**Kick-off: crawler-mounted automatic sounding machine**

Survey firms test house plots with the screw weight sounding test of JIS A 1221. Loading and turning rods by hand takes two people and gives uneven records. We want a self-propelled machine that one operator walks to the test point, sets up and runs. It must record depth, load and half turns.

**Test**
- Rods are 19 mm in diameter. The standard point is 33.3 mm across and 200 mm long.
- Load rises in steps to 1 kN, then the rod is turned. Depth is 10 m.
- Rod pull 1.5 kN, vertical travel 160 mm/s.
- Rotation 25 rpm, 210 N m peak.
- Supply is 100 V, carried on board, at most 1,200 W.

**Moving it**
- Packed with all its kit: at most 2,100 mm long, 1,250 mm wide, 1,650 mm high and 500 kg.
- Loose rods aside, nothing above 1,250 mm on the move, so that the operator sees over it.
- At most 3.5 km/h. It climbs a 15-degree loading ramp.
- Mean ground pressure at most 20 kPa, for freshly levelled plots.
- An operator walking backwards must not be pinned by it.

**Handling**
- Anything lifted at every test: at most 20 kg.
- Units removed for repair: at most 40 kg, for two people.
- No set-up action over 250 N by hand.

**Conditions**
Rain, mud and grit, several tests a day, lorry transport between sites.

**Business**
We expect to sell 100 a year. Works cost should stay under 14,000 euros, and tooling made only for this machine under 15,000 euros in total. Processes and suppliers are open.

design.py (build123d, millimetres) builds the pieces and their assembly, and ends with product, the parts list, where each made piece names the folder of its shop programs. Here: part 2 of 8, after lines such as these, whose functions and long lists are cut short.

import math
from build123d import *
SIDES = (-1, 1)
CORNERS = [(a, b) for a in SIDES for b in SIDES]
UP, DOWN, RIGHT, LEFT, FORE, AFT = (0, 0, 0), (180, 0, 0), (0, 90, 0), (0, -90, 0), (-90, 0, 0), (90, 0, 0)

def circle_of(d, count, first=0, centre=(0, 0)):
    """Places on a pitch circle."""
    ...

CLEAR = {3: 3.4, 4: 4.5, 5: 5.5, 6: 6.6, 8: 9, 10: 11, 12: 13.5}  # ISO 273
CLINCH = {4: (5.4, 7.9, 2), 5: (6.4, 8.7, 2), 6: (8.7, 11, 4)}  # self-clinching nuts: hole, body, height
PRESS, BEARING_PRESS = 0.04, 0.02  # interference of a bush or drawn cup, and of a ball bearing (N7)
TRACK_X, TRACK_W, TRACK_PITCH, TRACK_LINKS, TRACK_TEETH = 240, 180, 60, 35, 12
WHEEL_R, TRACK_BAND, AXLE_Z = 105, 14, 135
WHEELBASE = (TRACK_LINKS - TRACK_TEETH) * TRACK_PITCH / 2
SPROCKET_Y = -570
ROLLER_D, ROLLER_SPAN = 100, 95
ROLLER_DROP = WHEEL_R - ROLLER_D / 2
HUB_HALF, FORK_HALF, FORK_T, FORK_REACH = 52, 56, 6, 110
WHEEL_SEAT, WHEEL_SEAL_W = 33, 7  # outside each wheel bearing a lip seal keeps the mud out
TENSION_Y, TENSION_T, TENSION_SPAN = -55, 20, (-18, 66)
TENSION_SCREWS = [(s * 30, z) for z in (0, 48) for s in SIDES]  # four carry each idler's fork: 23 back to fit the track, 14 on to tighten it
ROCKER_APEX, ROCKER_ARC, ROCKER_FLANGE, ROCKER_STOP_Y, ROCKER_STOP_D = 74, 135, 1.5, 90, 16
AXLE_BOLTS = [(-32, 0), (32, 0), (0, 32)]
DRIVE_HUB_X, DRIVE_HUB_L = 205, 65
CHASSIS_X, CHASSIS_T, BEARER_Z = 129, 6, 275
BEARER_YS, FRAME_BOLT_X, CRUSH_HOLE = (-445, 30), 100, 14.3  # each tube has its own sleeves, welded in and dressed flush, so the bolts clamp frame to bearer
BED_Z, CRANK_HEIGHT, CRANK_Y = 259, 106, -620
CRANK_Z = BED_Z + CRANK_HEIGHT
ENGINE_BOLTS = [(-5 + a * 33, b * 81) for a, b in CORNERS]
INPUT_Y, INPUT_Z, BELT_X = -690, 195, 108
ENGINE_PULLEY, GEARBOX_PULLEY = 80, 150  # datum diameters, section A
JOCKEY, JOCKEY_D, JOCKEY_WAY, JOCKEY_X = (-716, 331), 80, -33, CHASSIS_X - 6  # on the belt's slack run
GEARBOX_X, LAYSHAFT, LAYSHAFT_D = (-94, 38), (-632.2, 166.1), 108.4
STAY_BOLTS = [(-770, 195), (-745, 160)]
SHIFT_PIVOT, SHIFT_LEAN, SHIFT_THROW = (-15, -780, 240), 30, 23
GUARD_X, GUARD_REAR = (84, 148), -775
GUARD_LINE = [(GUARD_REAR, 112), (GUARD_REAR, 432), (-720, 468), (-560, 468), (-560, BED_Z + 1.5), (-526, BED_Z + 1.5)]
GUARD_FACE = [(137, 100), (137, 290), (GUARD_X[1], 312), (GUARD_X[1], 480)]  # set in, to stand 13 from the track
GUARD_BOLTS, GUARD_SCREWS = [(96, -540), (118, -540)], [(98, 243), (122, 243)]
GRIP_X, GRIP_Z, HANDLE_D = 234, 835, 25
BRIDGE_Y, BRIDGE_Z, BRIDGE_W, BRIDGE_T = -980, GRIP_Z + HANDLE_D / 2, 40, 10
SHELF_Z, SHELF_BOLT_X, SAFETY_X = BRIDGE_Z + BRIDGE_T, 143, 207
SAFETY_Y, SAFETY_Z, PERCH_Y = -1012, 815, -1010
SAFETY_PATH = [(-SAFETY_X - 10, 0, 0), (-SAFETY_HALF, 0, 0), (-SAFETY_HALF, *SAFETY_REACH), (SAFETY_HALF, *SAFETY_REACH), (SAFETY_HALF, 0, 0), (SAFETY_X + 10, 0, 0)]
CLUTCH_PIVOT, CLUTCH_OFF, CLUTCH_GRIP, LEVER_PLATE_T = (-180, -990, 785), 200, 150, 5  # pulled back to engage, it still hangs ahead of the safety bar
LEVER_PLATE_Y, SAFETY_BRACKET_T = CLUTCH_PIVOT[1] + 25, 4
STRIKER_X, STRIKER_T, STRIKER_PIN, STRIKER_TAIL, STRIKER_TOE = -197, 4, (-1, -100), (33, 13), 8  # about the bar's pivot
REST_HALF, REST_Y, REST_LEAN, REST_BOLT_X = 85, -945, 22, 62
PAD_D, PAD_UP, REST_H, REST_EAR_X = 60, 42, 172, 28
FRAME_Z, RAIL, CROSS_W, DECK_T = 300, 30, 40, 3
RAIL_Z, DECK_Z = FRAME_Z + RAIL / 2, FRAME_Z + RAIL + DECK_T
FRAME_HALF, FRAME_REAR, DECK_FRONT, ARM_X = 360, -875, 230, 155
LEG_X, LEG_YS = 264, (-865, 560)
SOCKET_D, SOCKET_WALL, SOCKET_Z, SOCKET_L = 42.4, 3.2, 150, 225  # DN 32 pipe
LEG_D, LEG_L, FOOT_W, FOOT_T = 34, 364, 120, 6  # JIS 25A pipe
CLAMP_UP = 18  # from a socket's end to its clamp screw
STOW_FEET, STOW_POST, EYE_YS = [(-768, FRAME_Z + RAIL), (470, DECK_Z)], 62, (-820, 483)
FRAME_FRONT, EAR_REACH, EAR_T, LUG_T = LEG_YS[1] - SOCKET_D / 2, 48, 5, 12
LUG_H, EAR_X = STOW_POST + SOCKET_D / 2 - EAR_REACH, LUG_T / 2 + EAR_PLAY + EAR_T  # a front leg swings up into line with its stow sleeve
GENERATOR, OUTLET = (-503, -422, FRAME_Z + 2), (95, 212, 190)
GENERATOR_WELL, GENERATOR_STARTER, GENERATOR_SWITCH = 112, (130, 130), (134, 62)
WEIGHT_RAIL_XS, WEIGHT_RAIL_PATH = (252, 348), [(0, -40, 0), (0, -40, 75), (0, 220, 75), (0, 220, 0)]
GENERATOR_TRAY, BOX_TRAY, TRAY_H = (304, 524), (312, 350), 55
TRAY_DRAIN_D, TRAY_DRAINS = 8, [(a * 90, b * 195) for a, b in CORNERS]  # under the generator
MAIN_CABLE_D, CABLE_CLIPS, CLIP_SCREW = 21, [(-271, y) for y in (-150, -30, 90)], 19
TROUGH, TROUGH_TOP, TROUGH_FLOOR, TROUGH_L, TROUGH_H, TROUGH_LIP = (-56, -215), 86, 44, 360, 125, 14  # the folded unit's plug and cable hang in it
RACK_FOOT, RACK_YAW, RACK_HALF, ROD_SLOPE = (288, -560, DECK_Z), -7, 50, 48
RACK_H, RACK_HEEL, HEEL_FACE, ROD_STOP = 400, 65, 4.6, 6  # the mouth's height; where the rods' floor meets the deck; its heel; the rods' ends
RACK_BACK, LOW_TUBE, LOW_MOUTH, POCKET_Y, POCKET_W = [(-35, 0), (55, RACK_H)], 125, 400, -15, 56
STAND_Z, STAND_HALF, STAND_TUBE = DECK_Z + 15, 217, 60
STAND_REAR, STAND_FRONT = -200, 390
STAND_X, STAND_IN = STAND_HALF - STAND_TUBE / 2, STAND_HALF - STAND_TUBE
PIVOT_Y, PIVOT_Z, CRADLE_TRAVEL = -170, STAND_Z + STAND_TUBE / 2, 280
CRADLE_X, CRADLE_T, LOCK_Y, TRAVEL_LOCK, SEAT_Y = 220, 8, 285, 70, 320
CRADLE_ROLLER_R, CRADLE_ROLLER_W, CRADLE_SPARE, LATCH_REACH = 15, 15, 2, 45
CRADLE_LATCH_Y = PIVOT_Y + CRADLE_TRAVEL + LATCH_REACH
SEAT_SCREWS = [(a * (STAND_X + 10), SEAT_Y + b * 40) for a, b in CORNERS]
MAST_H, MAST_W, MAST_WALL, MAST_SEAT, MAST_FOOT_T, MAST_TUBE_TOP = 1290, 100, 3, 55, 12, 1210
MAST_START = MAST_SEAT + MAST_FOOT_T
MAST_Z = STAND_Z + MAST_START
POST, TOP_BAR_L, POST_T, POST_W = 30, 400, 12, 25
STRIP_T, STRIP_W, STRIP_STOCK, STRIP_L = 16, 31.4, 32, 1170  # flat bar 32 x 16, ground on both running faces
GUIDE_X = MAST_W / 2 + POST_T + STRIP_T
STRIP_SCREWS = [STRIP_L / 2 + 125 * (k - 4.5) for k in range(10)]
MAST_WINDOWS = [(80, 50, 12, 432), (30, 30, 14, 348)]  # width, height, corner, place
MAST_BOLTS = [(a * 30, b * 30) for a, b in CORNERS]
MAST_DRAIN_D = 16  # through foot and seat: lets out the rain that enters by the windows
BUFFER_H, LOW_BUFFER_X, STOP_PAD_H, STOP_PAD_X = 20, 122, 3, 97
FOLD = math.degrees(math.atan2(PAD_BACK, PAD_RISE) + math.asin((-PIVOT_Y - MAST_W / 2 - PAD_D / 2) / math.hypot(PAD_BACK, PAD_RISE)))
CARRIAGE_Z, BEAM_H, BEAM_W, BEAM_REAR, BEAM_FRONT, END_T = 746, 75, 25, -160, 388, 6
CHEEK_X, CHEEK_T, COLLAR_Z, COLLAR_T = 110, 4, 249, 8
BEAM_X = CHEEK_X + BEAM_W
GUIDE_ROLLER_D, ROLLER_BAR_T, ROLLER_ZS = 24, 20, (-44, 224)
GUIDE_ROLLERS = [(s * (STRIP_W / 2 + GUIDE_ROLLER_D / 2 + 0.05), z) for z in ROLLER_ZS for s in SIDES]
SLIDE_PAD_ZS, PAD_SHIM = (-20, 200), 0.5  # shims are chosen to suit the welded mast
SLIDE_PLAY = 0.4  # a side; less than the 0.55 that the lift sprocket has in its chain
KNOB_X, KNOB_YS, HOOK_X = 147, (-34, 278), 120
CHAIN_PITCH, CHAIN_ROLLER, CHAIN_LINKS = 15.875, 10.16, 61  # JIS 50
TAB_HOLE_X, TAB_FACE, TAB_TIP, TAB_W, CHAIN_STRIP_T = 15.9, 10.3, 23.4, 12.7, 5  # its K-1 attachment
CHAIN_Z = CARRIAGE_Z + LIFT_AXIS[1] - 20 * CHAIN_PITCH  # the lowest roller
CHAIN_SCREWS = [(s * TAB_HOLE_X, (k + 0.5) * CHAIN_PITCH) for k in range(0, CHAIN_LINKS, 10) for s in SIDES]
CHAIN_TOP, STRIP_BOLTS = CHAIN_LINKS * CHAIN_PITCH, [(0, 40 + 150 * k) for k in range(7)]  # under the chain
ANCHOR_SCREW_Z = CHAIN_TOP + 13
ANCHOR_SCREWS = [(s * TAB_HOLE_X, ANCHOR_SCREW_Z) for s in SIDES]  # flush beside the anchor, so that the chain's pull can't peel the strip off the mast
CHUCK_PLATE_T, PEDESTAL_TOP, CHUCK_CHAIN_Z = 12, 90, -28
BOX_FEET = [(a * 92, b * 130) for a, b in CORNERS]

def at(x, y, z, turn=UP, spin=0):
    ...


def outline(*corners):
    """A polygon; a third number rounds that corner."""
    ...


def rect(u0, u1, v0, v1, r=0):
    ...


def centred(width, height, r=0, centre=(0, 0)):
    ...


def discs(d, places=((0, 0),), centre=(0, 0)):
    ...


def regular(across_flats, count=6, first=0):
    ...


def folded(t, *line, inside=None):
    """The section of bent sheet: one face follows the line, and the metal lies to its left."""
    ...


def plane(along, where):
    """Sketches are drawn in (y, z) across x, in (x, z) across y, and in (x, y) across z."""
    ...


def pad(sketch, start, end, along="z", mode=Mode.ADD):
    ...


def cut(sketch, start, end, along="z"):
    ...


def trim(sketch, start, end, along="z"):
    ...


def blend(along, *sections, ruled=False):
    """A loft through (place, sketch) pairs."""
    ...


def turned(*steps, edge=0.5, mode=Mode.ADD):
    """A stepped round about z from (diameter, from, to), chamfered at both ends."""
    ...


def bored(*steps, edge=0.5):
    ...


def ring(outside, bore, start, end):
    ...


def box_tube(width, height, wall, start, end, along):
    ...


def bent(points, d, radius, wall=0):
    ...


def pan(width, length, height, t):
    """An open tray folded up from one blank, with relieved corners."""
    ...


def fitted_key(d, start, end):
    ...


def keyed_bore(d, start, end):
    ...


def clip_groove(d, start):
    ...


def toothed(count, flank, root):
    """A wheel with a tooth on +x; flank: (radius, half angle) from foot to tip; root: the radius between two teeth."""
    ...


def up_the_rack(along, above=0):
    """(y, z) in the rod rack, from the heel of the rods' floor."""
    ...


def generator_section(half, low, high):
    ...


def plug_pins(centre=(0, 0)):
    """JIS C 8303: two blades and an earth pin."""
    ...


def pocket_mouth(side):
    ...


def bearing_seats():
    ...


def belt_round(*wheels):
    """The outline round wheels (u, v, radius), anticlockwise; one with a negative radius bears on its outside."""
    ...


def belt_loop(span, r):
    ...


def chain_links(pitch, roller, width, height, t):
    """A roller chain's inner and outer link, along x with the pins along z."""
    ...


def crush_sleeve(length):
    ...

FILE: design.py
def make_guard_face():
    with BuildPart() as piece:
        pad(folded(1.5, *GUARD_FACE), GUARD_REAR, GUARD_LINE[3][0], "y")
        trim(outline(*[(*p, 3) for p in GUARD_LINE[:4]], (-560, 264, 3), (-612, 195, 3), (-612, GUARD_LINE[0][1], 3)), *GUARD_X, "x")
    return piece.part


def make_guard_back():
    # Closes the guard toward the engine
    with BuildPart() as piece:
        pad(outline(*[(*p, 3) for p in GUARD_LINE[:4]], (-560, 264, 3), (CRANK_Y, 264), (CRANK_Y, GUARD_LINE[0][1])), -1.5, 0, "x")
        for y, z, r in ((CRANK_Y, CRANK_Z, 15), (INPUT_Y, INPUT_Z, 22)):
            cut(rect(y - r, y + r, 0, z + r, r), -1.5, 0, "x")
        cut(rect(GUARD_REAR - 5, GUARD_REAR + 9, 0, GUARD_SCREWS[0][1] + 15, 2), -1.5, 0, "x")
    return piece.part


# Carrier: running gear

def make_track_sprocket():
    with BuildPart() as piece:
        pad(toothed(TRACK_TEETH, [(WHEEL_R, 0.135), (WHEEL_R + 9, 0.1), (WHEEL_R + 17, 0.05)], WHEEL_R), -10, 10)
        cut(discs(50.3), -10, 10)
        cut(discs(42, circle_of(130, 6)), -10, 10)
    return piece.part


def make_sprocket_hub():
    with BuildPart() as piece:
        turned((50, 0, DRIVE_HUB_L))
        keyed_bore(25, 0, DRIVE_HUB_L)
    return piece.part


def make_idler_wheel():
    with BuildPart() as piece:
        pad(discs(2 * WHEEL_R) - discs(56.3), -10, 10)
        for k in range(6):
            cut(Rot(0, 0, 60 * k) * outline((44, -11, 5), (44, 11, 5), (82, 33, 8), (90, 0, 60), (82, -33, 8)), -10, 10)
    return piece.part


def make_idler_hub():
    with BuildPart() as piece:
        turned((56, -HUB_HALF, HUB_HALF))
        bearing_seats()
    return piece.part


def make_track_roller():
    """Its two treads straddle the track's guide horns."""
    with BuildPart() as piece:
        turned((ROLLER_D, -HUB_HALF, -30), (52, -30, 30), (ROLLER_D, 30, HUB_HALF), edge=2)
        bearing_seats()
    return piece.part


def make_wheel_axle():
    with BuildPart() as piece:
        seat, end = WHEEL_SEAT, FORK_HALF - 0.2
        turned((20, -end, -seat), (25, -seat, seat), (20, seat, end))
        for s in SIDES:
            cut(discs(10), s * end, s * (end - 20))
    return piece.part


def make_rocker_plate():
    with BuildPart() as piece:
        end = [(ROLLER_SPAN + 32, 2 - ROLLER_DROP, 18), (ROLLER_SPAN + 2, -30 - ROLLER_DROP, 18)]
        pad(outline((0, ROCKER_APEX, ROCKER_ARC), *end, (0, -8, 95), *[(-y, z, r) for y, z, r in end[::-1]]), -FORK_T / 2, FORK_T / 2, "x")
        cut(discs(28), -FORK_T, FORK_T, "x")
        cut(discs(10.3, [(s * ROLLER_SPAN, -ROLLER_DROP) for s in SIDES]), -FORK_T, FORK_T, "x")
    return piece.part


def make_rocker_bush():
    with BuildPart() as piece:
        turned((28 + PRESS, -FORK_T, 0), (35, 0, ROCKER_FLANGE), edge=0.3)
        bored((25.1, -FORK_T, ROCKER_FLANGE), edge=0.3)
    return piece.part


def make_rocker_collar():
    with BuildPart() as piece:
        ring(32, 26, 0, TRACK_X - FORK_HALF - FORK_T - ROCKER_FLANGE - CHASSIS_X - CHASSIS_T)
    return piece.part


def make_fork_cheek():
    with BuildPart() as piece:
        pad(outline((-FORK_REACH, -25), (22, -20, 18), (22, 20, 18), (-60, 23, 40), (-FORK_REACH, 58)), -FORK_T / 2, FORK_T / 2, "x")
        cut(discs(10.3), -FORK_T, FORK_T, "x")
    return piece.part


def make_fork_base():
    with BuildPart() as piece:
        pad(rect(-70, 70, -30, TENSION_SPAN[1], 4) - discs(CLEAR[12], TENSION_SCREWS), -10, 0, "y")
    return piece.part


def make_track():
    with BuildPart() as piece:
        back, radius = WHEEL_R + TRACK_BAND, TRACK_TEETH * TRACK_PITCH / 2 / math.pi
        pad(belt_loop(WHEELBASE, back) - belt_loop(WHEELBASE, WHEEL_R), -TRACK_W / 2, TRACK_W / 2, "x")
        with BuildPart(mode=Mode.PRIVATE) as tread:
            for s in SIDES:
                pad(outline((s * 14, -3), (s * 14, 17), (s * 45, 15), (s * 88, 1), (s * 88, -17), (s * 45, -5)), back - 4, AXLE_Z)
                pad(outline((-11, WHEEL_R + 2), (-5, WHEEL_R - 21), (5, WHEEL_R - 21), (11, WHEEL_R + 2)), s * 14, s * 26, "x")

        def station(links):
            lap, run = divmod(links * TRACK_PITCH, TRACK_LINKS * TRACK_PITCH / 2)
            straight, round_end = min(run, WHEELBASE), math.degrees(max(run - WHEELBASE, 0) / radius)
            return Location((0, WHEELBASE - straight if lap else straight, 0), (-180 * lap - round_end, 0, 0))

        with Locations(*[station(k + 0.5) for k in range(TRACK_LINKS)]):
            add(tread.part)
        with Locations(*[station(k) * Pos(0, 0, WHEEL_R + 6) for k in range(TRACK_LINKS)]):
            Box(24, 34, 20, mode=Mode.SUBTRACT)  # windows for the sprocket's teeth
    return piece.part


# Carrier: gearbox, engine and controls

def make_gearbox():
    """About the middle of its output axis."""
    with BuildPart() as piece:
        home, shaft = (-SPROCKET_Y, -AXLE_Z), [(INPUT_Y, INPUT_Z)]
        pad(outline((-222, -10, 25), (-60, -55, 50), (55, -55, 50), (55, 60, 40), (-40, 108, 30), (-222, 108, 12)), *GEARBOX_X, "x")
        pad(outline((-230, -16, 30), (-60, -62, 55), (62, -62, 55), (62, 64, 45), (-40, 108, 30), (-230, 108, 12)), -80, -68, "x")  # the seam's flange
        pad(discs(50), 12 - CHASSIS_X, CHASSIS_X - 12, "x")
        pad(discs(40, shaft, home), 0, 85, "x")
        cut(discs(20.1, shaft, home), -15, 85, "x")
        cut(discs(LAYSHAFT_D + 1, [LAYSHAFT], home), -15.1, 15.1, "x")
        cut(discs(20.1, [LAYSHAFT], home), -31, 31, "x")
        for s, x in zip(SIDES, GEARBOX_X):
            pad(discs(84) - discs(8, AXLE_BOLTS), s * (CHASSIS_X - 12), s * CHASSIS_X, "x")
            cut(discs(30.1), 0, s * CHASSIS_X, "x")
            cut(discs(8, STAY_BOLTS, home), x, x - s * 16, "x")
        with Locations(Pos(0, *home) * at(*SHIFT_PIVOT, (SHIFT_LEAN, 0, 0))):
            Cylinder(16.05, 28.2, rotation=AFT, mode=Mode.SUBTRACT)
    return piece.part


def make_gearbox_axle():
    with BuildPart() as piece:
        turned((30, 1 - DRIVE_HUB_X, 0), (25, 0, DRIVE_HUB_L - 0.5))
        fitted_key(25, 8, 58)
        cut(discs(10), 40, DRIVE_HUB_L)
    return piece.part


def make_gearbox_input():
    with BuildPart() as piece:
        turned((20, -14.9 - BELT_X, -12), (15, -12, 15.5))
        fitted_key(15, -9, 11)
        cut(discs(8), -3, 16)
    return piece.part


def make_gearbox_layshaft():
    # Both axles take their drive from its gear cluster through dog clutches
    with BuildPart() as piece:
        turned((20, -30, -15), (LAYSHAFT_D, -15, 15), (20, 15, 30))
    return piece.part


def make_selector_hub():
    """Rocks across the gate; the pin in it rocks into the branches."""
    with BuildPart() as piece:
        pad(discs(32) - rect(-16, 16, 10, 17), -14, 14, "y")
        cut(discs(18.1), -16, 16, "x")
        cut(rect(-6.5, 6.5, -6.5, 11, 6), 0, 11)
    return piece.part


def make_selector_pin():
    with BuildPart() as piece:
        pad(discs(18) - rect(-9, 9, 7, 10), -12, 12, "x")
        cut(discs(10), -7, 7)
    return piece.part


def make_shift_lever():
    with BuildPart() as piece:
        turned((10, -4, 7), (12, 7, 180))
        with Locations((0, 0, 188)):
            Sphere(17)
    return piece.part


def make_crankcase():
    """About the crankshaft, on the machine's centre plane."""
    with BuildPart() as piece:
        pad(outline((-88, -92, 20), (75, -92, 20), (75, 85, 30), (-80, 85, 40)), -80, 74, "x")
        cut(rect(-55, 45, -95, -64), -100, -68, "y")
        cut(rect(-55, 45, -95, -64), 68, 100, "y")
        pad(rect(-55, 45, -94, 94, 8), -CRANK_HEIGHT, -92)
        for z in (-45, -10, 25):
            pad(rect(-92, -70, z, z + 5), -78, 50, "x")  # ribs
        pad(discs(18, [(-86, -40), (-82, 15), (-62, 68), (55, 75)]), 48, 78, "x")  # cover bolts
        cut(discs(CLEAR[8], ENGINE_BOLTS), -CRANK_HEIGHT, -92)
        cut(discs(22, ENGINE_BOLTS), -92, 90)
        pad(rect(-60, 40, -50, 20), 80, 98)  # tank seat
        with Locations(at(62, -88, -58, (55, 0, 0))):
            Cylinder(12, 36)  # oil filler
        with Locations(at(-5, 0, 0, (-65, 0, 0))):
            with Locations((0, 0, 125)):
                Box(44, 64, 140)  # cylinder and head
            with Locations(*[(0, 0, 125 + 10 * k) for k in range(6)]):
                Box(96, 92, 3)  # fins
        cut(discs(25.1), 20, 74, "x")
    return piece.part


def make_crankshaft():
    with BuildPart() as piece:
        turned((25, 20.1 - BELT_X, -12), (20, -12, 15.5))
        fitted_key(20, -9, 11)
        cut(discs(8), -3, 16)
    return piece.part


def make_fan_shroud():
    with BuildPart() as piece:
        scroll = lambda r: outline((-r, -r, r - 12), (r, -r, r - 12), (r, r - 8, 30), (-r, r - 8, 50))
        blend("x", (-80, scroll(102)), (-122, scroll(102)), (-142, scroll(84)), ruled=True)
        blend("x", (-142, discs(144)), (-170, discs(134)), (-177, discs(112)), ruled=True)  # recoil starter
        with Locations(*[at(x, 0, 0, (a, 0, 0)) * Pos(0, 0, 70) for x in (-149, -157, -165) for a in range(45, 330, 30)]):
            Box(4.5, 26, 16, mode=Mode.SUBTRACT)  # air slots
        pad(rect(-174, -144, -38, -8, 6), 50, 84)  # rope outlet
        pad(discs(30, [(-102, 25)]), -112, -95, "y")  # stop switch
        pad(centred(26, 7, 2, (-102, 25)), -120, -112, "y")
    return piece.part


def make_starter_grip():
    with BuildPart() as piece:
        pad(discs(14, [(-160, 72)]), -62, -38, "y")
        pad(rect(-196, -144, 63, 81, 8), -78, -62, "y")
    return piece.part


def make_fuel_tank():
    with BuildPart() as piece:
        plan = lambda inset: rect(-155 + inset, 73 - inset, -120 + inset, 55 - inset, 44 - inset / 2)
        blend("z", (98, plan(18)), (108, plan(8)), (136, plan(5)))
        pad(plan(0), 136, 140)  # seam
        blend("z", (140, plan(5)), (180, plan(8)), (202, plan(15)), (212, plan(30)))
    return piece.part


def make_fuel_cap():
    with BuildPart() as piece:
        turned((50, 0, 6), (70, 6, 18), (56, 23, 24), edge=0)
        cut(discs(14, circle_of(78, 8)), 6, 24)
    return piece.part


def make_air_cleaner_and_silencer():
    with BuildPart() as piece:
        blend("z", (122, rect(-150, 125, 62, 195, 20)), (200, rect(-150, 125, 62, 195, 20)), (212, rect(-142, 117, 70, 187, 14)), ruled=True)
        cut(outline((95, 213), (196, 213), (196, 168)), -150, -38, "x")  # the air cleaner's lid slopes forward
        cut(rect(-42, -34, 50, 200), 140, 212)
        for k in range(6):
            cut(rect(-20 + 22 * k, -10 + 22 * k, 145, 190, 4), 190, 196, "y")  # heat shield slots
        with Locations(at(-5, 0, 0, (-65, 0, 0)) * Pos(0, -42, 187)):
            Box(30, 20, 14)  # port
    return piece.part


def make_engine_pulley():
    with BuildPart() as piece:
        r = ENGINE_PULLEY / 2
        revolve(Plane.XZ * outline((0, -12), (20, -12), (20, -10), (r + 3, -10), (r + 3, -6.5), (r - 8, -2.5), (r - 8, 2.5), (r + 3, 6.5), (r + 3, 10), (20, 10), (20, 16), (0, 16)), Axis.Z)
        keyed_bore(20, -12, 16)
    return piece.part


def make_gearbox_pulley():
    with BuildPart() as piece:
        r = GEARBOX_PULLEY / 2
        revolve(Plane.XZ * outline((0, -12), (20, -12), (20, -10), (r + 3, -10), (r + 3, -6.5), (r - 8, -2.5), (r - 8, 2.5), (r + 3, 6.5), (r + 3, 10), (r - 14, 10), (r - 14, -4), (20, -4), (20, 16), (0, 16)), Axis.Z)
        keyed_bore(15, -12, 16)
    return piece.part


def make_v_belt():
    with BuildPart() as piece:
        loop = lambda grown: belt_round((INPUT_Y, INPUT_Z, GEARBOX_PULLEY / 2 + grown), (CRANK_Y, CRANK_Z, ENGINE_PULLEY / 2 + grown), (*JOCKEY, grown - JOCKEY_D / 2 - 3))
        pad(loop(3), -6.5, 6.5, "x")
        loft([plane("x", x) * loop(grown) for x, grown in ((-6.5, 2.9), (-3.6, -5), (3.6, -5), (6.5, 2.9))], ruled=True, mode=Mode.SUBTRACT)
    return piece.part


def make_jockey_pulley():
    with BuildPart() as piece:
        turned((JOCKEY_D, -10, 10))
        cut(discs(20.1), -10, 10)
    return piece.part


def make_jockey_hub():
    with BuildPart() as piece:
        ring(20, 10, -10, JOCKEY_X - BELT_X)
    return piece.part


def make_grip():
    with BuildPart() as piece:
        turned((38, 0, 6), (32, 8, 30), (35, 55, 85), (32, 112, 120), (37, 122, 130), edge=2)
        cut(discs(HANDLE_D - 0.8), 0, 125)
    return piece.part


def make_lever_perch():
    with BuildPart() as piece:
        pad(discs(35), -10, 10, "y")
        pad(rect(-9, 9, -44, -14, 3), -10, 22, "y")
        cut(discs(HANDLE_D), -10, 22, "y")
        cut(rect(-5.1, 5.1, -45, -22), -10, 12, "y")
        pad(discs(6, [(0, -34)]), -9, 9, "x")
    return piece.part


def make_steering_lever():
    with BuildPart() as piece:
        pad(outline((9, 9, 8), (-14, 8, 8), (-45, -22, 40), (-125, -52, 4), (-122, -62, 4), (-38, -36, 50), (9, -8, 6)), -5, 5, "x")
        cut(discs(6.1), -5, 5, "x")
    return piece.part


def make_throttle_strap():
    with BuildPart() as piece:
        pad(discs(37) - discs(HANDLE_D) - rect(-20, 20, 0, 20), -11, 11, "y")
    return piece.part


def make_throttle():
    with BuildPart() as piece:
        pad(discs(37) - rect(-20, 20, -20, 0), -11, 11, "y")
        pad(rect(-16, 16, 10, 48, 6), -20, 20, "y")
        pad(rect(14, 34, 26, 34, 3), -26, -8, "y")
        cut(discs(HANDLE_D), -20, 20, "y")
    return piece.part


def make_clutch_quadrant():
    with BuildPart() as piece:
        pad(outline((-12, -12, 10), (25, -25), (25, 25), (-12, 12, 10)), -9, 9, "x")
        cut(rect(-13, 11, -26, 26) + Rot(0, 0, CLUTCH_OFF) * rect(-6, 6, 0, 40), -3.1, 3.1, "x")  # the lever lies on the slot's end when off
        pad(discs(8), -9, 9, "x")
        cut(discs(6, [(0, -16), (0, 16)]), 15, 25, "y")
    return piece.part


def make_clutch_lever():
    with BuildPart() as piece:
        pad(discs(18), -3, 3, "x")
        pad(rect(-6, 6, 0, CLUTCH_GRIP - 5), -3, 3, "x")
        pad(discs(12), CLUTCH_GRIP - 5, CLUTCH_GRIP + 55)
        cut(discs(8.1), -3, 3, "x")
    return piece.part


def make_clutch_grip():
    with BuildPart() as piece:
        turned((21, 0, 62), edge=2)
        cut(discs(11.6), 0, 55)
    return piece.part


def make_safety_bar():
    """Pressed forward by the operator's body, it knocks the clutch lever over its centre, and the clutch stays out."""
    with BuildPart() as piece:
        bent(SAFETY_PATH, 14, 16)
    return piece.part


def make_right_bar_bracket():
    with BuildPart() as piece:
        reach, back, drop = SAFETY_X - SHELF_BOLT_X, SAFETY_Y - BRIDGE_Y, SAFETY_Z - BRIDGE_Z
        pad(folded(SAFETY_BRACKET_T, (reach, drop - 15), (reach, 0), (-14, 0)), back - 14, 14, "y")
        trim(outline((14, 1), (14, -18, 6), (back + 10, drop - 14, 12), (back - 14, drop - 14, 12), (back - 14, drop + 12, 12), (-14, -14, 3), (-14, 1)), -14, reach, "x")
        cut(discs(CLEAR[8]), -SAFETY_BRACKET_T, 0)
        cut(discs(14.5, [(back, drop)]), reach - SAFETY_BRACKET_T, reach, "x")
    return piece.part


def make_left_bar_bracket():
    with BuildPart() as piece:
        mirror(make_right_bar_bracket(), Plane.YZ)
    return piece.part


def make_bar_striker():
    # Its pin lies on the engaged clutch lever; the plunger bears on its toe, its horn rests on the bridge, and its tail ends the swing
    with BuildPart() as piece:
        (pin_y, pin_z), (tail_y, tail_z), horn = STRIKER_PIN, STRIKER_TAIL, BRIDGE_Y - BRIDGE_W / 2 - SAFETY_Y
        plate = outline((STRIKER_TOE, pin_z - 10, 8), (STRIKER_TOE, -14, 6), (tail_y + 3, tail_z - 4), (tail_y, tail_z + 5), (horn, tail_z + 5, 4), (horn, 41, 1), (2, 41, 3),
                        (-14, 13, 10), (-14, -40, 10), (pin_y - 9, pin_z - 10, 8))
        pad(plate + discs(10, [STRIKER_TAIL]) - discs(14.2) - discs(8.2, [STRIKER_PIN]), -STRIKER_T / 2, STRIKER_T / 2, "x")
    return piece.part


def make_striker_pin():
    with BuildPart() as piece:
        pad(discs(8), -STRIKER_T / 2, CLUTCH_PIVOT[0] - STRIKER_X + 8)
    return piece.part


def make_plunger_barrel():
    # Its spring holds the safety bar out
    with BuildPart() as piece:
        turned((12, -24, 26))
        cut(discs(6.1), -24, 4)
        cut(regular(6), 21, 26)
    return piece.part


def make_bar_plunger():
    with BuildPart() as piece:
        turned((6, SAFETY_Y + STRIKER_TOE - LEVER_PLATE_Y - LEVER_PLATE_T, -16), edge=1.5)
    return piece.part


def make_bar_collar():
    with BuildPart() as piece:
        ring(26, 14, 0, 9)
    return piece.part


# Mast rest

def make_shelf():
    with BuildPart() as piece:
        pad(folded(3, (-45, 0), (60, 0), (60, -78)), -190, 190, "x")
        trim(outline((-190, -45, 18), (190, -45, 18), (190, 24, 18), (161, 24), (161, 70), (-161, 70), (-161, 24), (-190, 24, 18)), -80, 5)
        cut(discs(CLEAR[8], [(s * x, 0) for s in SIDES for x in (REST_BOLT_X, SHELF_BOLT_X)]), 0, 3)
        cut(discs(14, [(s * 110, -48) for s in SIDES]), 55, 70, "y")
    return piece.part


def make_rest_base():
    with BuildPart() as piece:
        pad(rect(-98, 98, -16, 57, 4), 0, 3)
        cut(discs(CLEAR[8], [(s * REST_BOLT_X, 0) for s in SIDES]), 0, 3)
    return piece.part


def make_right_rest_upright():
    """Leans square to the folded mast, which is tied down to the bolt in its ear."""
    with BuildPart() as piece:
        slope = 15 * math.tan(math.radians(REST_LEAN))
        pad(folded(5, (40, REST_H), (0, REST_H), (0, -10), inside=7.5), -15, 15, "y")
        trim(outline((-15, -slope), (15, slope), (15, 180), (-15, 180)), -1, 45, "x")
        cut(discs(CLEAR[8], [(0, PAD_UP / math.cos(math.radians(REST_LEAN)))]), 0, 5, "x")
        cut(discs(CLEAR[6], [(REST_EAR_X, 0)]), REST_H - 5, REST_H)
    return piece.part


def make_left_rest_upright():
    with BuildPart() as piece:
        mirror(make_right_rest_upright(), Plane.YZ)
    return piece.part


def make_rest_pad():
    with BuildPart() as piece:
        turned((PAD_D, -REST_HALF, REST_HALF), edge=4)
        for s in SIDES:
            cut(discs(8), s * REST_HALF, s * (REST_HALF - 24))
    return piece.part


# White frame

def make_outer_rail():
    with BuildPart() as piece:
        box_tube(RAIL, RAIL, 2, FRAME_REAR, FRAME_FRONT, "y")
    return piece.part


def make_inner_rail():
    with BuildPart() as piece:
        box_tube(40, RAIL, 2, LEG_YS[0] + SOCKET_D / 2, FRAME_FRONT - RAIL, "y")
    return piece.part


def make_cross_tube():
    with BuildPart() as piece:
        box_tube(CROSS_W, RAIL, 3, 20 - LEG_X, LEG_X - 20, "x")
        cut(discs(CRUSH_HOLE, [(s * FRAME_BOLT_X, 0) for s in SIDES]), -RAIL, RAIL)
    return piece.part


def make_frame_sleeve():
    with BuildPart() as sleeve:
        crush_sleeve(RAIL)
    return sleeve.part


def make_end_tie():
    with BuildPart() as piece:
        box_tube(RAIL, RAIL, 2, 0, FRAME_HALF - RAIL - LEG_X - SOCKET_D / 2, "z")
    return piece.part


def make_arm_rail():
    with BuildPart() as piece:
        box_tube(RAIL, RAIL, 2, 0, FRAME_FRONT - DECK_FRONT, "y")
    return piece.part


def make_arm_tie():
    with BuildPart() as piece:
        box_tube(RAIL, RAIL, 2, 0, FRAME_HALF - ARM_X - 2 * RAIL, "z")
    return piece.part


def make_deck():
    with BuildPart() as piece:
        edge, rear = FRAME_HALF - 4, BEARER_YS[0] - 11
        half = [(LEG_X - 16, rear, 5), (LEG_X - 16, -700), (edge, -700), (edge, 535), (ARM_X + 4, 535), (ARM_X + 4, DECK_FRONT - 4, 5)]
        pad(outline(*half, *[(-p[0], *p[1:]) for p in half[::-1]]), -DECK_T, 0)
        cut(centred(2 * TROUGH_TOP + 5, TROUGH_L + 7, 1, TROUGH), -DECK_T, 0)
        cut(discs(CLEAR[8], [(s * FRAME_BOLT_X, y) for s in SIDES for y in BEARER_YS]), -DECK_T, 0)
        cut(discs(CLINCH[6][0], SEAT_SCREWS), -DECK_T, 0)
        cut(discs(CLINCH[5][0], CABLE_CLIPS, (-CLIP_SCREW, 0)), -DECK_T, 0)
    return piece.part


def make_cable_trough():
    # Shuts the main cable off from the track; its lips are bent over the deck's cut edges
    with BuildPart() as trough:
        half = [(TROUGH_FLOOR, -TROUGH_H), (TROUGH_TOP, 0), (TROUGH_TOP + TROUGH_LIP, 0)]
        pad(folded(1.5, *[(-x, z) for x, z in half[::-1]], *half), -TROUGH_L / 2, TROUGH_L / 2, "y")
        cut(discs(10, [(a * 28, b * 160) for a, b in CORNERS]), -TROUGH_H, 2 - TROUGH_H)  # drains
    return trough.part


def make_trough_end():
    with BuildPart() as wall:
        pad(folded(1.5, (1.5, -TROUGH_H), (1.5, 0), (TROUGH_LIP, 0)), -TROUGH_TOP, TROUGH_TOP, "x")
        half = [(TROUGH_FLOOR, -TROUGH_H), (TROUGH_TOP, -8), (TROUGH_TOP, 2)]
        trim(outline(*half, *[(-x, z) for x, z in half[::-1]]), 0, TROUGH_LIP, "y")
    return wall.part


def make_cable_clip(d, screw):
    with BuildPart() as piece:
        middle = [(0, d / 2 + 1.5)]
        pad(discs(d + 3, middle) + rect(0, screw + 6, 0, 3) - discs(d, middle), -6, 6, "y")
        cut(discs(5.3, [(screw, 0)]), 0, 3)
    return piece.part


def make_leg_socket():
    with BuildPart() as piece:
        ring(SOCKET_D, SOCKET_D - 2 * SOCKET_WALL, 0, SOCKET_L)
        cut(discs(CLEAR[8], [(0, CLAMP_UP)]), 0, SOCKET_D, "y")
    return piece.part


def make_front_socket():
    with BuildPart() as piece:
        ring(SOCKET_D, SOCKET_D - 2 * SOCKET_WALL, 0, SOCKET_L)
        cut(discs(CLEAR[12], [(0, CLAMP_UP)]), 0, SOCKET_D, "y")
    return piece.part


def make_stow_sleeve():
    """Carries a leg level, for travel."""
    with BuildPart() as piece:
        ring(SOCKET_D, SOCKET_D - 2 * SOCKET_WALL, -20, 20)
        cut(discs(CLEAR[8]), 0, SOCKET_D, "y")
    return piece.part


def make_stow_post():
    with BuildPart() as piece:
        pad(rect(-18, 18, 0, STOW_POST), -4, 4, "x")
    return piece.part


def make_leg_lug():
    with BuildPart() as piece:
        pad(outline((-18, -LUG_H), (18, -LUG_H), (14, 14, 13), (-14, 14, 13)) - discs(10.2), -LUG_T / 2, LUG_T / 2, "x")
    return piece.part


def make_socket_ear():
    """Its heel meets the deck when the leg lies level."""
    with BuildPart() as piece:
        root = EAR_REACH - math.sqrt((SOCKET_D / 2) ** 2 - (EAR_X - EAR_T) ** 2)
        pad(outline((root, -28), (root, 6), (12, 14, 10), (-LUG_H, 14, 2), (-LUG_H, 3, 2), (-8, -14, 10)) - discs(10.5), -EAR_T / 2, EAR_T / 2, "x")
    return piece.part


def make_leg_pin():
    with BuildPart() as piece:
        turned((10, -30, 0), (14, 0, 18), (22, 20, 26), edge=1)
    return piece.part


def make_weight_rail():
    """Two weights stand between the rails for travel."""
    with BuildPart() as piece:
        bent(WEIGHT_RAIL_PATH, 10, 20)
    return piece.part


def make_weight_stop():
    """Low enough for the weights' handles to pass over it."""
    with BuildPart() as piece:
        pad(rect(-3, 3, 0, 38), -40, 40, "x")
    return piece.part


def make_clamp_boss():
    with BuildPart() as piece:
        ring(16, 8, 0, 12)
    return piece.part


def make_tommy_boss():
    with BuildPart() as piece:
        ring(25, 12, 0, 16)
    return piece.part


def make_tommy_screw():
    """10 N m on its bar clamp a leg with 4 kN."""
    with BuildPart() as piece:
        turned((12, -30, 0), (18, 0, 20), edge=1)
        pad(discs(8, [(0, 11)]), -50, 50, "x")
    return piece.part


def make_lifting_eye():
    with BuildPart() as piece:
        pad(outline((-55, 0, 4), (55, 0, 4), (55, 155, 54), (-55, 155, 54)), -4, 4, "x")
        cut(discs(42, [(0, 105)]), -4, 4, "x")
    return piece.part


def make_cradle_guide():
    # The pivot's roller runs in its slot. The lock pin has a hole for work, ahead of the stowed weights, and one in the ear
    # for travel, which it enters from inside the folded stand
    with BuildPart() as piece:
        low = DECK_Z - PIVOT_Z
        y, z = circle_of(2 * TRAVEL_LOCK, 1, FOLD, (PIVOT_Y + CRADLE_TRAVEL, 0))[0]
        ear = [(y + 40, 32, 8), (y + 18, z + 20, 15), (y - 18, z + 20, 15), (y - 40, 32, 8)]
        pad(outline((PIVOT_Y - 45, low), (LOCK_Y + 25, low), (LOCK_Y + 25, 32, 15), *ear, (PIVOT_Y - 45, 32, 15)), -CRADLE_T / 2, CRADLE_T / 2, "x")
        cut(rect(PIVOT_Y - CRADLE_SPARE - CRADLE_ROLLER_R, PIVOT_Y + CRADLE_TRAVEL + CRADLE_ROLLER_R, -CRADLE_ROLLER_R, CRADLE_ROLLER_R + 1.2, 2), -CRADLE_T, CRADLE_T, "x")
        cut(discs(6, [(CRADLE_LATCH_Y, 0)]), -CRADLE_T, CRADLE_T, "x")
        cut(discs(13, [(LOCK_Y, 0), (y, z)]), -CRADLE_T, CRADLE_T, "x")
    return piece.part


def make_outrigger():
    with BuildPart() as piece:
        box_tube(RAIL, RAIL, 2, -270, 0, "x")
    return piece.part


def make_generator_tray():
    with BuildPart() as piece:
        pan(*GENERATOR_TRAY, TRAY_H, 2)
        cut(discs(TRAY_DRAIN_D, TRAY_DRAINS), 0, 2)
    return piece.part


def make_box_tray():
    with BuildPart() as piece:
        pan(*BOX_TRAY, TRAY_H, 2)
        cut(discs(7.5, BOX_FEET), 0, 2)  # wing screws hold the box by its feet
    return piece.part

def make_rack_side():
    """Side of both rod tubes: the upper has a level mouth, the lower a square one."""
    with BuildPart() as piece:
        lip = RACK_H / math.sin(math.radians(ROD_SLOPE))
        toe = LOW_TUBE / math.tan(math.radians(ROD_SLOPE))
        pad(outline(RACK_BACK[0], up_the_rack(toe, -LOW_TUBE), up_the_rack(LOW_MOUTH, -LOW_TUBE), up_the_rack(LOW_MOUTH, -2), up_the_rack(lip + 1.7, -2), RACK_BACK[1]), -1, 1, "x")
    return piece.part


def make_rack_back():
    with BuildPart() as piece:
        pad(rect(-RACK_HALF, RACK_HALF, 0.6, math.dist(*RACK_BACK)), -2, 0)
    return piece.part


def make_rack_floor():
    """The rods lie on it and stand in the bend of its heel."""
    with BuildPart() as piece:
        pad(folded(2, (HEEL_FACE - 2, 70), (HEEL_FACE - 2, -2), (RACK_H / math.sin(math.radians(ROD_SLOPE)), -2)), -RACK_HALF, RACK_HALF, "x")
    return piece.part


def make_rod_keeper():
    # Holds down the feet of the doubled rods, whose middles lie past the rack's mouth
    with BuildPart() as piece:
        pad(rect(10, RACK_HALF, HEEL_FACE, HEEL_FACE + 50), 0, 2)  # clear of the top layer's rods
    return piece.part


def make_lower_rack_floor():
    with BuildPart() as piece:
        pad(rect(-RACK_HALF, RACK_HALF, LOW_TUBE / math.tan(math.radians(ROD_SLOPE)), LOW_MOUTH), 0, 2)
    return piece.part


def make_tool_pocket():
    """Wedge on the rack's back, for the rod spanners."""
    with BuildPart() as piece:
        pad(folded(2, (46, 0.5), (20, 105), (-18, 105)), 110, 300, "y")
        pocket_mouth(1)
        cut(rect(-30, 30, 215, 301), 95, 110)
    return piece.part


def make_tool_pocket_flank():
    with BuildPart() as piece:
        pad(folded(2, (-20, 105), (-46, 0.5)), 110, 300, "y")
        pocket_mouth(-1)
    return piece.part


def make_pocket_cheek():
    """The pocket takes a weight for travel."""
    with BuildPart() as piece:
        pad(outline((-60, 0), (60, 0), (60, 105), (125, 180), (125, 262, 15), (-125, 262, 15), (-125, 180), (-60, 105)), -1, 1, "x")
    return piece.part


def make_outer_pocket_cheek():
    with BuildPart() as piece:
        pad(outline((60, 105), (125, 180), (125, 262, 15), (-125, 280, 15), (-125, 180), (-60, 105)), -1, 1, "x")
    return piece.part


def make_pocket_floor():
    with BuildPart() as piece:
        pad(folded(2, (-125, 180), (-60, 105), (60, 105), (125, 180)), 0, POCKET_W, "x")
    return piece.part


def make_long_trim():
    with BuildPart() as piece:
        pad(rect(-4, 4, -16, 4, 2) - rect(-0.9, 0.9, -16, 0), 0, 315, "y")
    return piece.part


def make_short_trim():
    with BuildPart() as piece:
        pad(rect(-4, 4, -16, 4, 2) - rect(-0.9, 0.9, -16, 0), -46, 46, "y")
    return piece.part


def make_leg_tube():
    with BuildPart() as piece:
        ring(LEG_D, LEG_D - 6.4, 0, LEG_L)
    return piece.part


def make_leg_cap():
    with BuildPart() as piece:
        turned((LEG_D - 6.35, -14, 0), (LEG_D - 1, 0, 3))
    return piece.part


def make_foot_plate():
    with BuildPart() as piece:
        pad(centred(FOOT_W, FOOT_W, 5) - discs(10), 0, FOOT_T)
    return piece.part


def make_seat_pad():
    # The stand's nose slides on it
    with BuildPart() as piece:
        pad(centred(40, 120), DECK_Z - STAND_Z, 0)
        with Locations((0, -40, 0), (0, 40, 0)):
            CounterSinkHole(CLEAR[6] / 2, 6.8, counter_sink_angle=90)
    return piece.part


def make_packing_board():
    with BuildPart() as piece:
        pad(outline((-115, -30), (-40, -35), (40, -70), (150, -150), (178, -155), (190, 40), (170, 160), (0, 160), (-115, 70)), 0, 12)
    return piece.part


# Generator

def make_generator_shell():
    with BuildPart() as piece:
        blend("y", *[(y, generator_section(half, low, high)) for y, half, low, high in ((-200, 138, 16, 372), (-110, 143, 12, 382), (0, 144, 12, 385), (110, 143, 12, 382), (200, 138, 16, 372))])
        ridge = lambda half, high: outline((-half - 8, 350), (half + 8, 350), (half, high, 9), (-half, high, 9))
        blend("y", (-196, ridge(38, 376)), (-150, ridge(28, 402)), (-90, ridge(19, 421)), (0, ridge(18, 425)), (80, ridge(20, 422)), (128, ridge(32, 404)))  # handle
        cut(rect(-85, 75, 368, 400, 15), -60, 60, "x")
        cut(discs(10, [(102, 395)]), 14, 60, "x")  # screw well
        cut(rect(-0.75, 0.75, 408, 430), -200, 130, "y")  # the seam of the two halves
        cut(rect(64, 96, -75, 15, 6) - rect(66, 94, -73, 13, 4), 368, 390)  # spark plug cover
        pad(discs(36, [(a * 85, b * 150) for a, b in CORNERS]), 0, 20)  # feet
        pad(discs(50, [(0, 164)]), 360, 384)  # filler neck
        for s in SIDES:
            cut(rect(-172, 96, 44, 284, 14) - rect(-169, 93, 47, 281, 11), s * 122, s * 150, "x")  # service covers
        cut(rect(-150, -65, 234, 260, 12) + discs(20, [(-42, 250)]) - centred(30, 8, 3, (-112, 247)) - discs(11, [(-42, 250)]), 124, 150, "x")  # choke lever, cover screw
        for k in range(4):
            cut(centred(36, 6, 2.5, (-142, 138 + 17 * k)), 124, 150, "x")  # louvres
        cut(rect(108, 184, 92, 168, 10) + discs(50, [GENERATOR_SWITCH]), GENERATOR_WELL, 150, "x")
    return piece.part


def make_generator_starter():
    with BuildPart() as piece:
        pad(centred(14, 22, 6), 0, 10, "x")
        pad(centred(22, 64, 10), 10, 24, "x")
    return piece.part


def make_generator_switch():
    with BuildPart() as piece:
        pad(discs(42), 0, 5, "x")
        pad(centred(40, 9, 4), 5, 17, "x")
    return piece.part


def make_generator_exhaust_cover():
    with BuildPart() as piece:
        blend("y", (0, generator_section(138, 16, 372)), (-35, generator_section(130, 24, 356)), (-55, generator_section(116, 40, 330)))
        for k in range(12):
            cut(centred(172 - 2 * k, 7, 3, (0, 172 + 12.5 * k)), -60, -45, "y")  # louvres
        pad(discs(44, [(42, 245)]), -56, -40, "y")
        cut(discs(24, [(42, 245)]), -60, -30, "y")  # exhaust
        cut(discs(16, [(s * x, z) for s in SIDES for x, z in ((84, 338), (98, 62))]), -60, -34, "y")  # screw wells
        cut(centred(80, 26, 2, (0, 140)), -60, -54, "y")
    return piece.part


def make_generator_panel():
    with BuildPart() as piece:
        blend("y", (0, generator_section(138, 16, 372)), (35, generator_section(130, 24, 356)), (55, generator_section(116, 40, 330)))
        cut(rect(-80, 140, 150, 300, 12), 12, 60, "y")  # outlet panel
        cut(plug_pins(OUTLET[::2]), 1, 12, "y")
    return piece.part


def make_mains_plug():
    with BuildPart() as piece:
        pad(plug_pins(), -11, 0, "y")
        pad(discs(34), 0, 20, "y")
        pad(discs(15, [(10, 0)]), 0, 40, "x")
    return piece.part


def make_generator_cap():
    with BuildPart() as piece:
        turned((44, 0, 10), (62, 10, 34), edge=2)
        cut(discs(12, circle_of(68, 8)), 10, 34)
    return piece.part


# Stand and cradle

def make_stand_rail():
    with BuildPart() as piece:
        box_tube(STAND_TUBE, STAND_TUBE, 3, STAND_REAR, STAND_FRONT, "y")
        cut(discs(25, [(PIVOT_Y, 0)]), -STAND_TUBE, STAND_TUBE, "x")
        cut(discs(12.3, [(LOCK_Y, 0), (PIVOT_Y + TRAVEL_LOCK, 0)]), -STAND_TUBE, STAND_TUBE, "x")
        cut(discs(13, [(0, 310), (0, 365)]), 0, STAND_TUBE)
    return piece.part


def make_mast_seat():
    with BuildPart() as piece:
        pad(folded(6, (70, -50), (70, 0), (-70, 0), (-70, -50)), -STAND_IN, STAND_IN, "x")
        cut(discs(CLEAR[10], MAST_BOLTS) + discs(MAST_DRAIN_D), -6, 0)
        cut(discs(6, [(s * LOW_BUFFER_X, 0) for s in SIDES]), -6, 0)
        cut(discs(20, [(s * 135, -30) for s in SIDES]), -6, 0)
    return piece.part


def make_rod_guide():
    with BuildPart() as piece:
        pad(folded(3, (40, -30), (40, 0), (-40, 0), (-40, -30)), -STAND_IN, STAND_IN, "x")
        cut(discs(38), -3, 0)
    return piece.part


def make_pivot_bush():
    with BuildPart() as piece:
        turned((25 + PRESS, -STAND_TUBE, 0), (32, 0, 2.7))
        bored((20.1, -STAND_TUBE, 2.7))
    return piece.part


def make_pivot_shaft():
    with BuildPart() as piece:
        pad(discs(20), -CRADLE_X, CRADLE_X)
        for s in SIDES:
            cut(discs(10), s * CRADLE_X, s * (CRADLE_X - 24))
    return piece.part


def make_cradle_roller():
    with BuildPart() as piece:
        ring(2 * CRADLE_ROLLER_R, 23.1, 0.5, CRADLE_ROLLER_W - 0.5)
    return piece.part


def make_cradle_roller_hub():
    with BuildPart() as piece:
        ring(23, 10, 0, CRADLE_ROLLER_W)
    return piece.part


def make_cradle_latch():
    # Rides over the roller and drops behind it at the slot's front end; its foot rests on the deck
    with BuildPart() as piece:
        hook, arch, foot = -LATCH_REACH - CRADLE_ROLLER_R - 0.4, CRADLE_ROLLER_R + 2, DECK_Z - PIVOT_Z
        pad(outline((-24, foot, 1), (-12, foot, 1), (12, -8, 12), (12, 12, 12), (-25, 32, 20), (-112, 32, 4), (-112, 22, 2), (hook - 7, -5, 2), (hook, -5, 1), (hook, arch, 8), (-24, arch, 10)), 0.5, 4.5, "x")
        cut(discs(8.3), 0, 5, "x")
    return piece.part


def make_latch_screw():
    with BuildPart() as piece:
        turned((6, -9, 0), (8, 0, 5), (13, 5, 8.1))
        cut(centred(14, 1.6), 6.5, 8.1)
    return piece.part


def make_lock_pin():
    with BuildPart() as piece:
        turned((12, -80, 0), (18, 0, 14), (30, 16, 26), edge=1)
    return piece.part


def make_buffer():
    with BuildPart() as piece:
        turned((6, -10, 0), (25, 0, BUFFER_H))
    return piece.part


# Mast

def make_mast_foot():
    with BuildPart() as piece:
        pad(centred(MAST_W, MAST_W, 6) - discs(MAST_DRAIN_D), -MAST_FOOT_T, 0)
        cut(discs(10, MAST_BOLTS), -MAST_FOOT_T, 0)
    return piece.part


def make_mast_tube():
    with BuildPart() as piece:
        box_tube(MAST_W, MAST_W, MAST_WALL, 0, MAST_TUBE_TOP - MAST_START, "z")
        for width, height, r, z in MAST_WINDOWS:
            cut(centred(width, height, r, (0, z)), 0, MAST_W, "y")
        cut(Pos(0, CHAIN_Z - MAST_Z) * (discs(CLEAR[6], CHAIN_SCREWS) + discs(CLEAR[6], STRIP_BOLTS + ANCHOR_SCREWS)), -MAST_W, 0, "y")
    return piece.part


def make_chain_nut_strip():
    # Inside the mast, it gives the chain strip's screws their thread
    with BuildPart() as piece:
        pad(rect(-10, 10, MAST_Z - CHAIN_Z + 8, ANCHOR_SCREW_Z) - discs(6, STRIP_BOLTS), 0, 8, "y")
        pad(centred(48, 20, 2, (0, ANCHOR_SCREW_Z)) - discs(5, ANCHOR_SCREWS), 0, 8, "y")
    return piece.part


def make_mast_cap():
    with BuildPart() as piece:
        pad(centred(MAST_W - 2, MAST_W - 2, 5), 0, 3)
    return piece.part


def make_guide_post():
    """Its outer face is left bare, as the guide strip's seat."""
    with BuildPart() as post:
        pad(centred(POST_T, POST_W), 0, MAST_H - POST - MAST_START)
        cut(discs(6, [(0, z) for z in STRIP_SCREWS]), -POST_T, POST_T, "x")
    return post.part


def make_top_bar():
    with BuildPart() as piece:
        box_tube(POST, POST, 2.5, -TOP_BAR_L / 2 + 2, TOP_BAR_L / 2 - 2, "x")
    return piece.part


def make_stop_pad():
    with BuildPart() as piece:
        revolve(Plane.XZ * outline((0, -STOP_PAD_H), (8.4, -STOP_PAD_H), (10, 0), (0, 0)), Axis.Z)
    return piece.part


def make_bar_cap():
    with BuildPart() as piece:
        pad(centred(POST - 1, POST - 1, 4.5), 0, 2)
    return piece.part


def make_switch_dog():
    with BuildPart() as piece:
        pad(centred(12, 30, 1), 0, 10)
    return piece.part


def make_long_dog():
    with BuildPart() as piece:
        pad(centred(12, 54, 1), 0, 10)
    return piece.part


def make_guide_strip():
    """A solid rail: the rollers run on its two hardened and ground edges, and the slide pads pass over its sunk screws."""
    with BuildPart() as strip:
        pad(rect(-STRIP_T, 0, -STRIP_W / 2, STRIP_W / 2), 0, STRIP_L)
        with Locations(*[at(0, 0, z, RIGHT) for z in STRIP_SCREWS]):
            CounterSinkHole(CLEAR[6] / 2, 7, counter_sink_angle=90)
    return strip.part


def make_chain_strip():
    """Tapped right under the chain's tabs, so that their screws aren't bent."""
    with BuildPart() as piece:
        pad(rect(-24, 24, -12, CHAIN_TOP + 28, 2) - rect(-8, 8, CHAIN_TOP + 21, CHAIN_TOP + 35, 3) - discs(5, CHAIN_SCREWS), -CHAIN_STRIP_T, 0, "y")
        with Locations(*[at(x, -CHAIN_STRIP_T, z, AFT) for x, z in STRIP_BOLTS]):
            CounterSinkHole(CLEAR[6] / 2, 6.8, counter_sink_angle=90)
        with Locations(*[at(x, -CHAIN_STRIP_T, z, AFT) for x, z in ANCHOR_SCREWS]):
            CounterSinkHole(CLEAR[5] / 2, 5.7, counter_sink_angle=90)
    return piece.part


def make_chain_anchor():
    # The chain hangs from it by its last pin
    with BuildPart() as piece:
        pad(outline((TAB_FACE, -7), (TAB_FACE, 19), (-7, 8, 6), (-7, -7, 6)) - discs(5.1), -6, 6, "x")
    return piece.part


def make_lift_chain():
    """Its pitch line is the z axis."""
    inner, outer = chain_links(CHAIN_PITCH, CHAIN_ROLLER, 9.6, 14.6, 2)
    with BuildPart() as attachment:
        add(outer)
        for s in SIDES:
            pad(outline((4, s * 6.9), (4, s * 8.9), (TAB_FACE - 2, s * 8.9), (TAB_FACE - 2, s * TAB_TIP), (TAB_FACE, s * TAB_TIP), (TAB_FACE, s * 6.9)), -TAB_W / 2, TAB_W / 2, "x")
        cut(discs(5.2, [(0, s * TAB_HOLE_X) for s in SIDES]), TAB_FACE - 2, TAB_FACE, "y")
    links = [inner if k % 2 else outer if k % 10 else attachment.solid() for k in range(CHAIN_LINKS)]
    return Part([at(0, 0, (k + 0.5) * CHAIN_PITCH, RIGHT) * link for k, link in enumerate(links)])


# Carriage

def make_guide_cheek():
    with BuildPart() as piece:
        pad(folded(CHEEK_T, (-40, -52), (0, -52), (0, 52), (-40, 52)), -BEAM_H, COLLAR_Z)
        cut(discs(CLEAR[8], GUIDE_ROLLERS), -CHEEK_T, 0, "x")
        cut(discs(6.2, [(0, z) for z in SLIDE_PAD_ZS]), -CHEEK_T, 0, "x")
    return piece.part


def make_roller_bar():
    # Takes the roller pins' moment off the cheek; the play of its holes lets each roller be set to the strip
    with BuildPart() as piece:
        pad(rect(-43, 43, -12.5, 12.5) - discs(CLEAR[8], [(y, 0) for y, _ in GUIDE_ROLLERS[:2]]), -ROLLER_BAR_T, 0, "x")
    return piece.part


def make_beam_tube():
    with BuildPart() as piece:
        box_tube(BEAM_W, BEAM_H, 2, BEAM_REAR, BEAM_FRONT, "y")
        cut(discs(22, GUIDE_ROLLERS[:2], (0, BEAM_H / 2)), -BEAM_W, BEAM_W, "x")  # for a socket on the roller nuts
    return piece.part


def make_beam_end():
    with BuildPart() as piece:
        pad(rect(-BEAM_X, BEAM_X, -BEAM_H, 0, 4), 0, END_T, "y")
        cut(centred(104, 28, 12, (0, -47)), 0, END_T, "y")
        cut(discs(6, [(s * HOOK_X, -12) for s in SIDES]), 0, END_T, "y")
    return piece.part


def make_collar():
    with BuildPart() as piece:
        edge = CHEEK_X + 3
        pad(outline((-edge, -55, 10), (-65, -92, 20), (65, -92, 20), (edge, -55, 10), (edge, 64, 10), (-edge, 64, 10)), 0, COLLAR_T)
        cut(outline((-87, -45, 8), (-50, -77, 8), (50, -77, 8), (87, -45, 8), (87, 53, 8), (-87, 53, 8)), 0, COLLAR_T)
    return piece.part


def make_clamp_lug():
    with BuildPart() as piece:
        pad(outline((BEAM_X - KNOB_X, -15), (13, -15, 6), (13, 15, 6), (BEAM_X - KNOB_X, 15)) - discs(8), -12, 0)
    return piece.part


def make_locating_pin():
    """On the beam, in a keyhole of the chuck plate."""
    with BuildPart() as pin:
        turned((10, 0, CHUCK_PLATE_T), edge=1)
    return pin.part


def make_roller_pin():
    with BuildPart() as piece:
        turned((8, -26, -8), (14, -8, 0), (8, 0, 35))
        clip_groove(8, -23.9)
        cut(discs(3, [(0, -4)]), -7, 7, "x")  # for a tommy bar
    return piece.part


def make_guide_roller():
    with BuildPart() as piece:
        ring(GUIDE_ROLLER_D, 19.1, 0.5, 14.5)
    return piece.part


def make_guide_roller_hub():
    with BuildPart() as piece:
        ring(19, 8, 0, 15)
    return piece.part


def make_slide_pad():
    # Keeps the carriage centred across the mast
    with BuildPart() as piece:
        turned((20, GUIDE_X + SLIDE_PLAY + CHEEK_T - CHEEK_X, -PAD_SHIM), (6, -PAD_SHIM, CHEEK_T - 1))
    return piece.part


def make_clamp_block():
    with BuildPart() as piece:
        pad(centred(25, 25) - discs(CLEAR[8]), 0, 26)
    return piece.part


def make_clamp_knob():
    with BuildPart() as piece:
        turned((8, -50, 0), (16, 0, 14), (34, 16, 23), edge=1)
    return piece.part
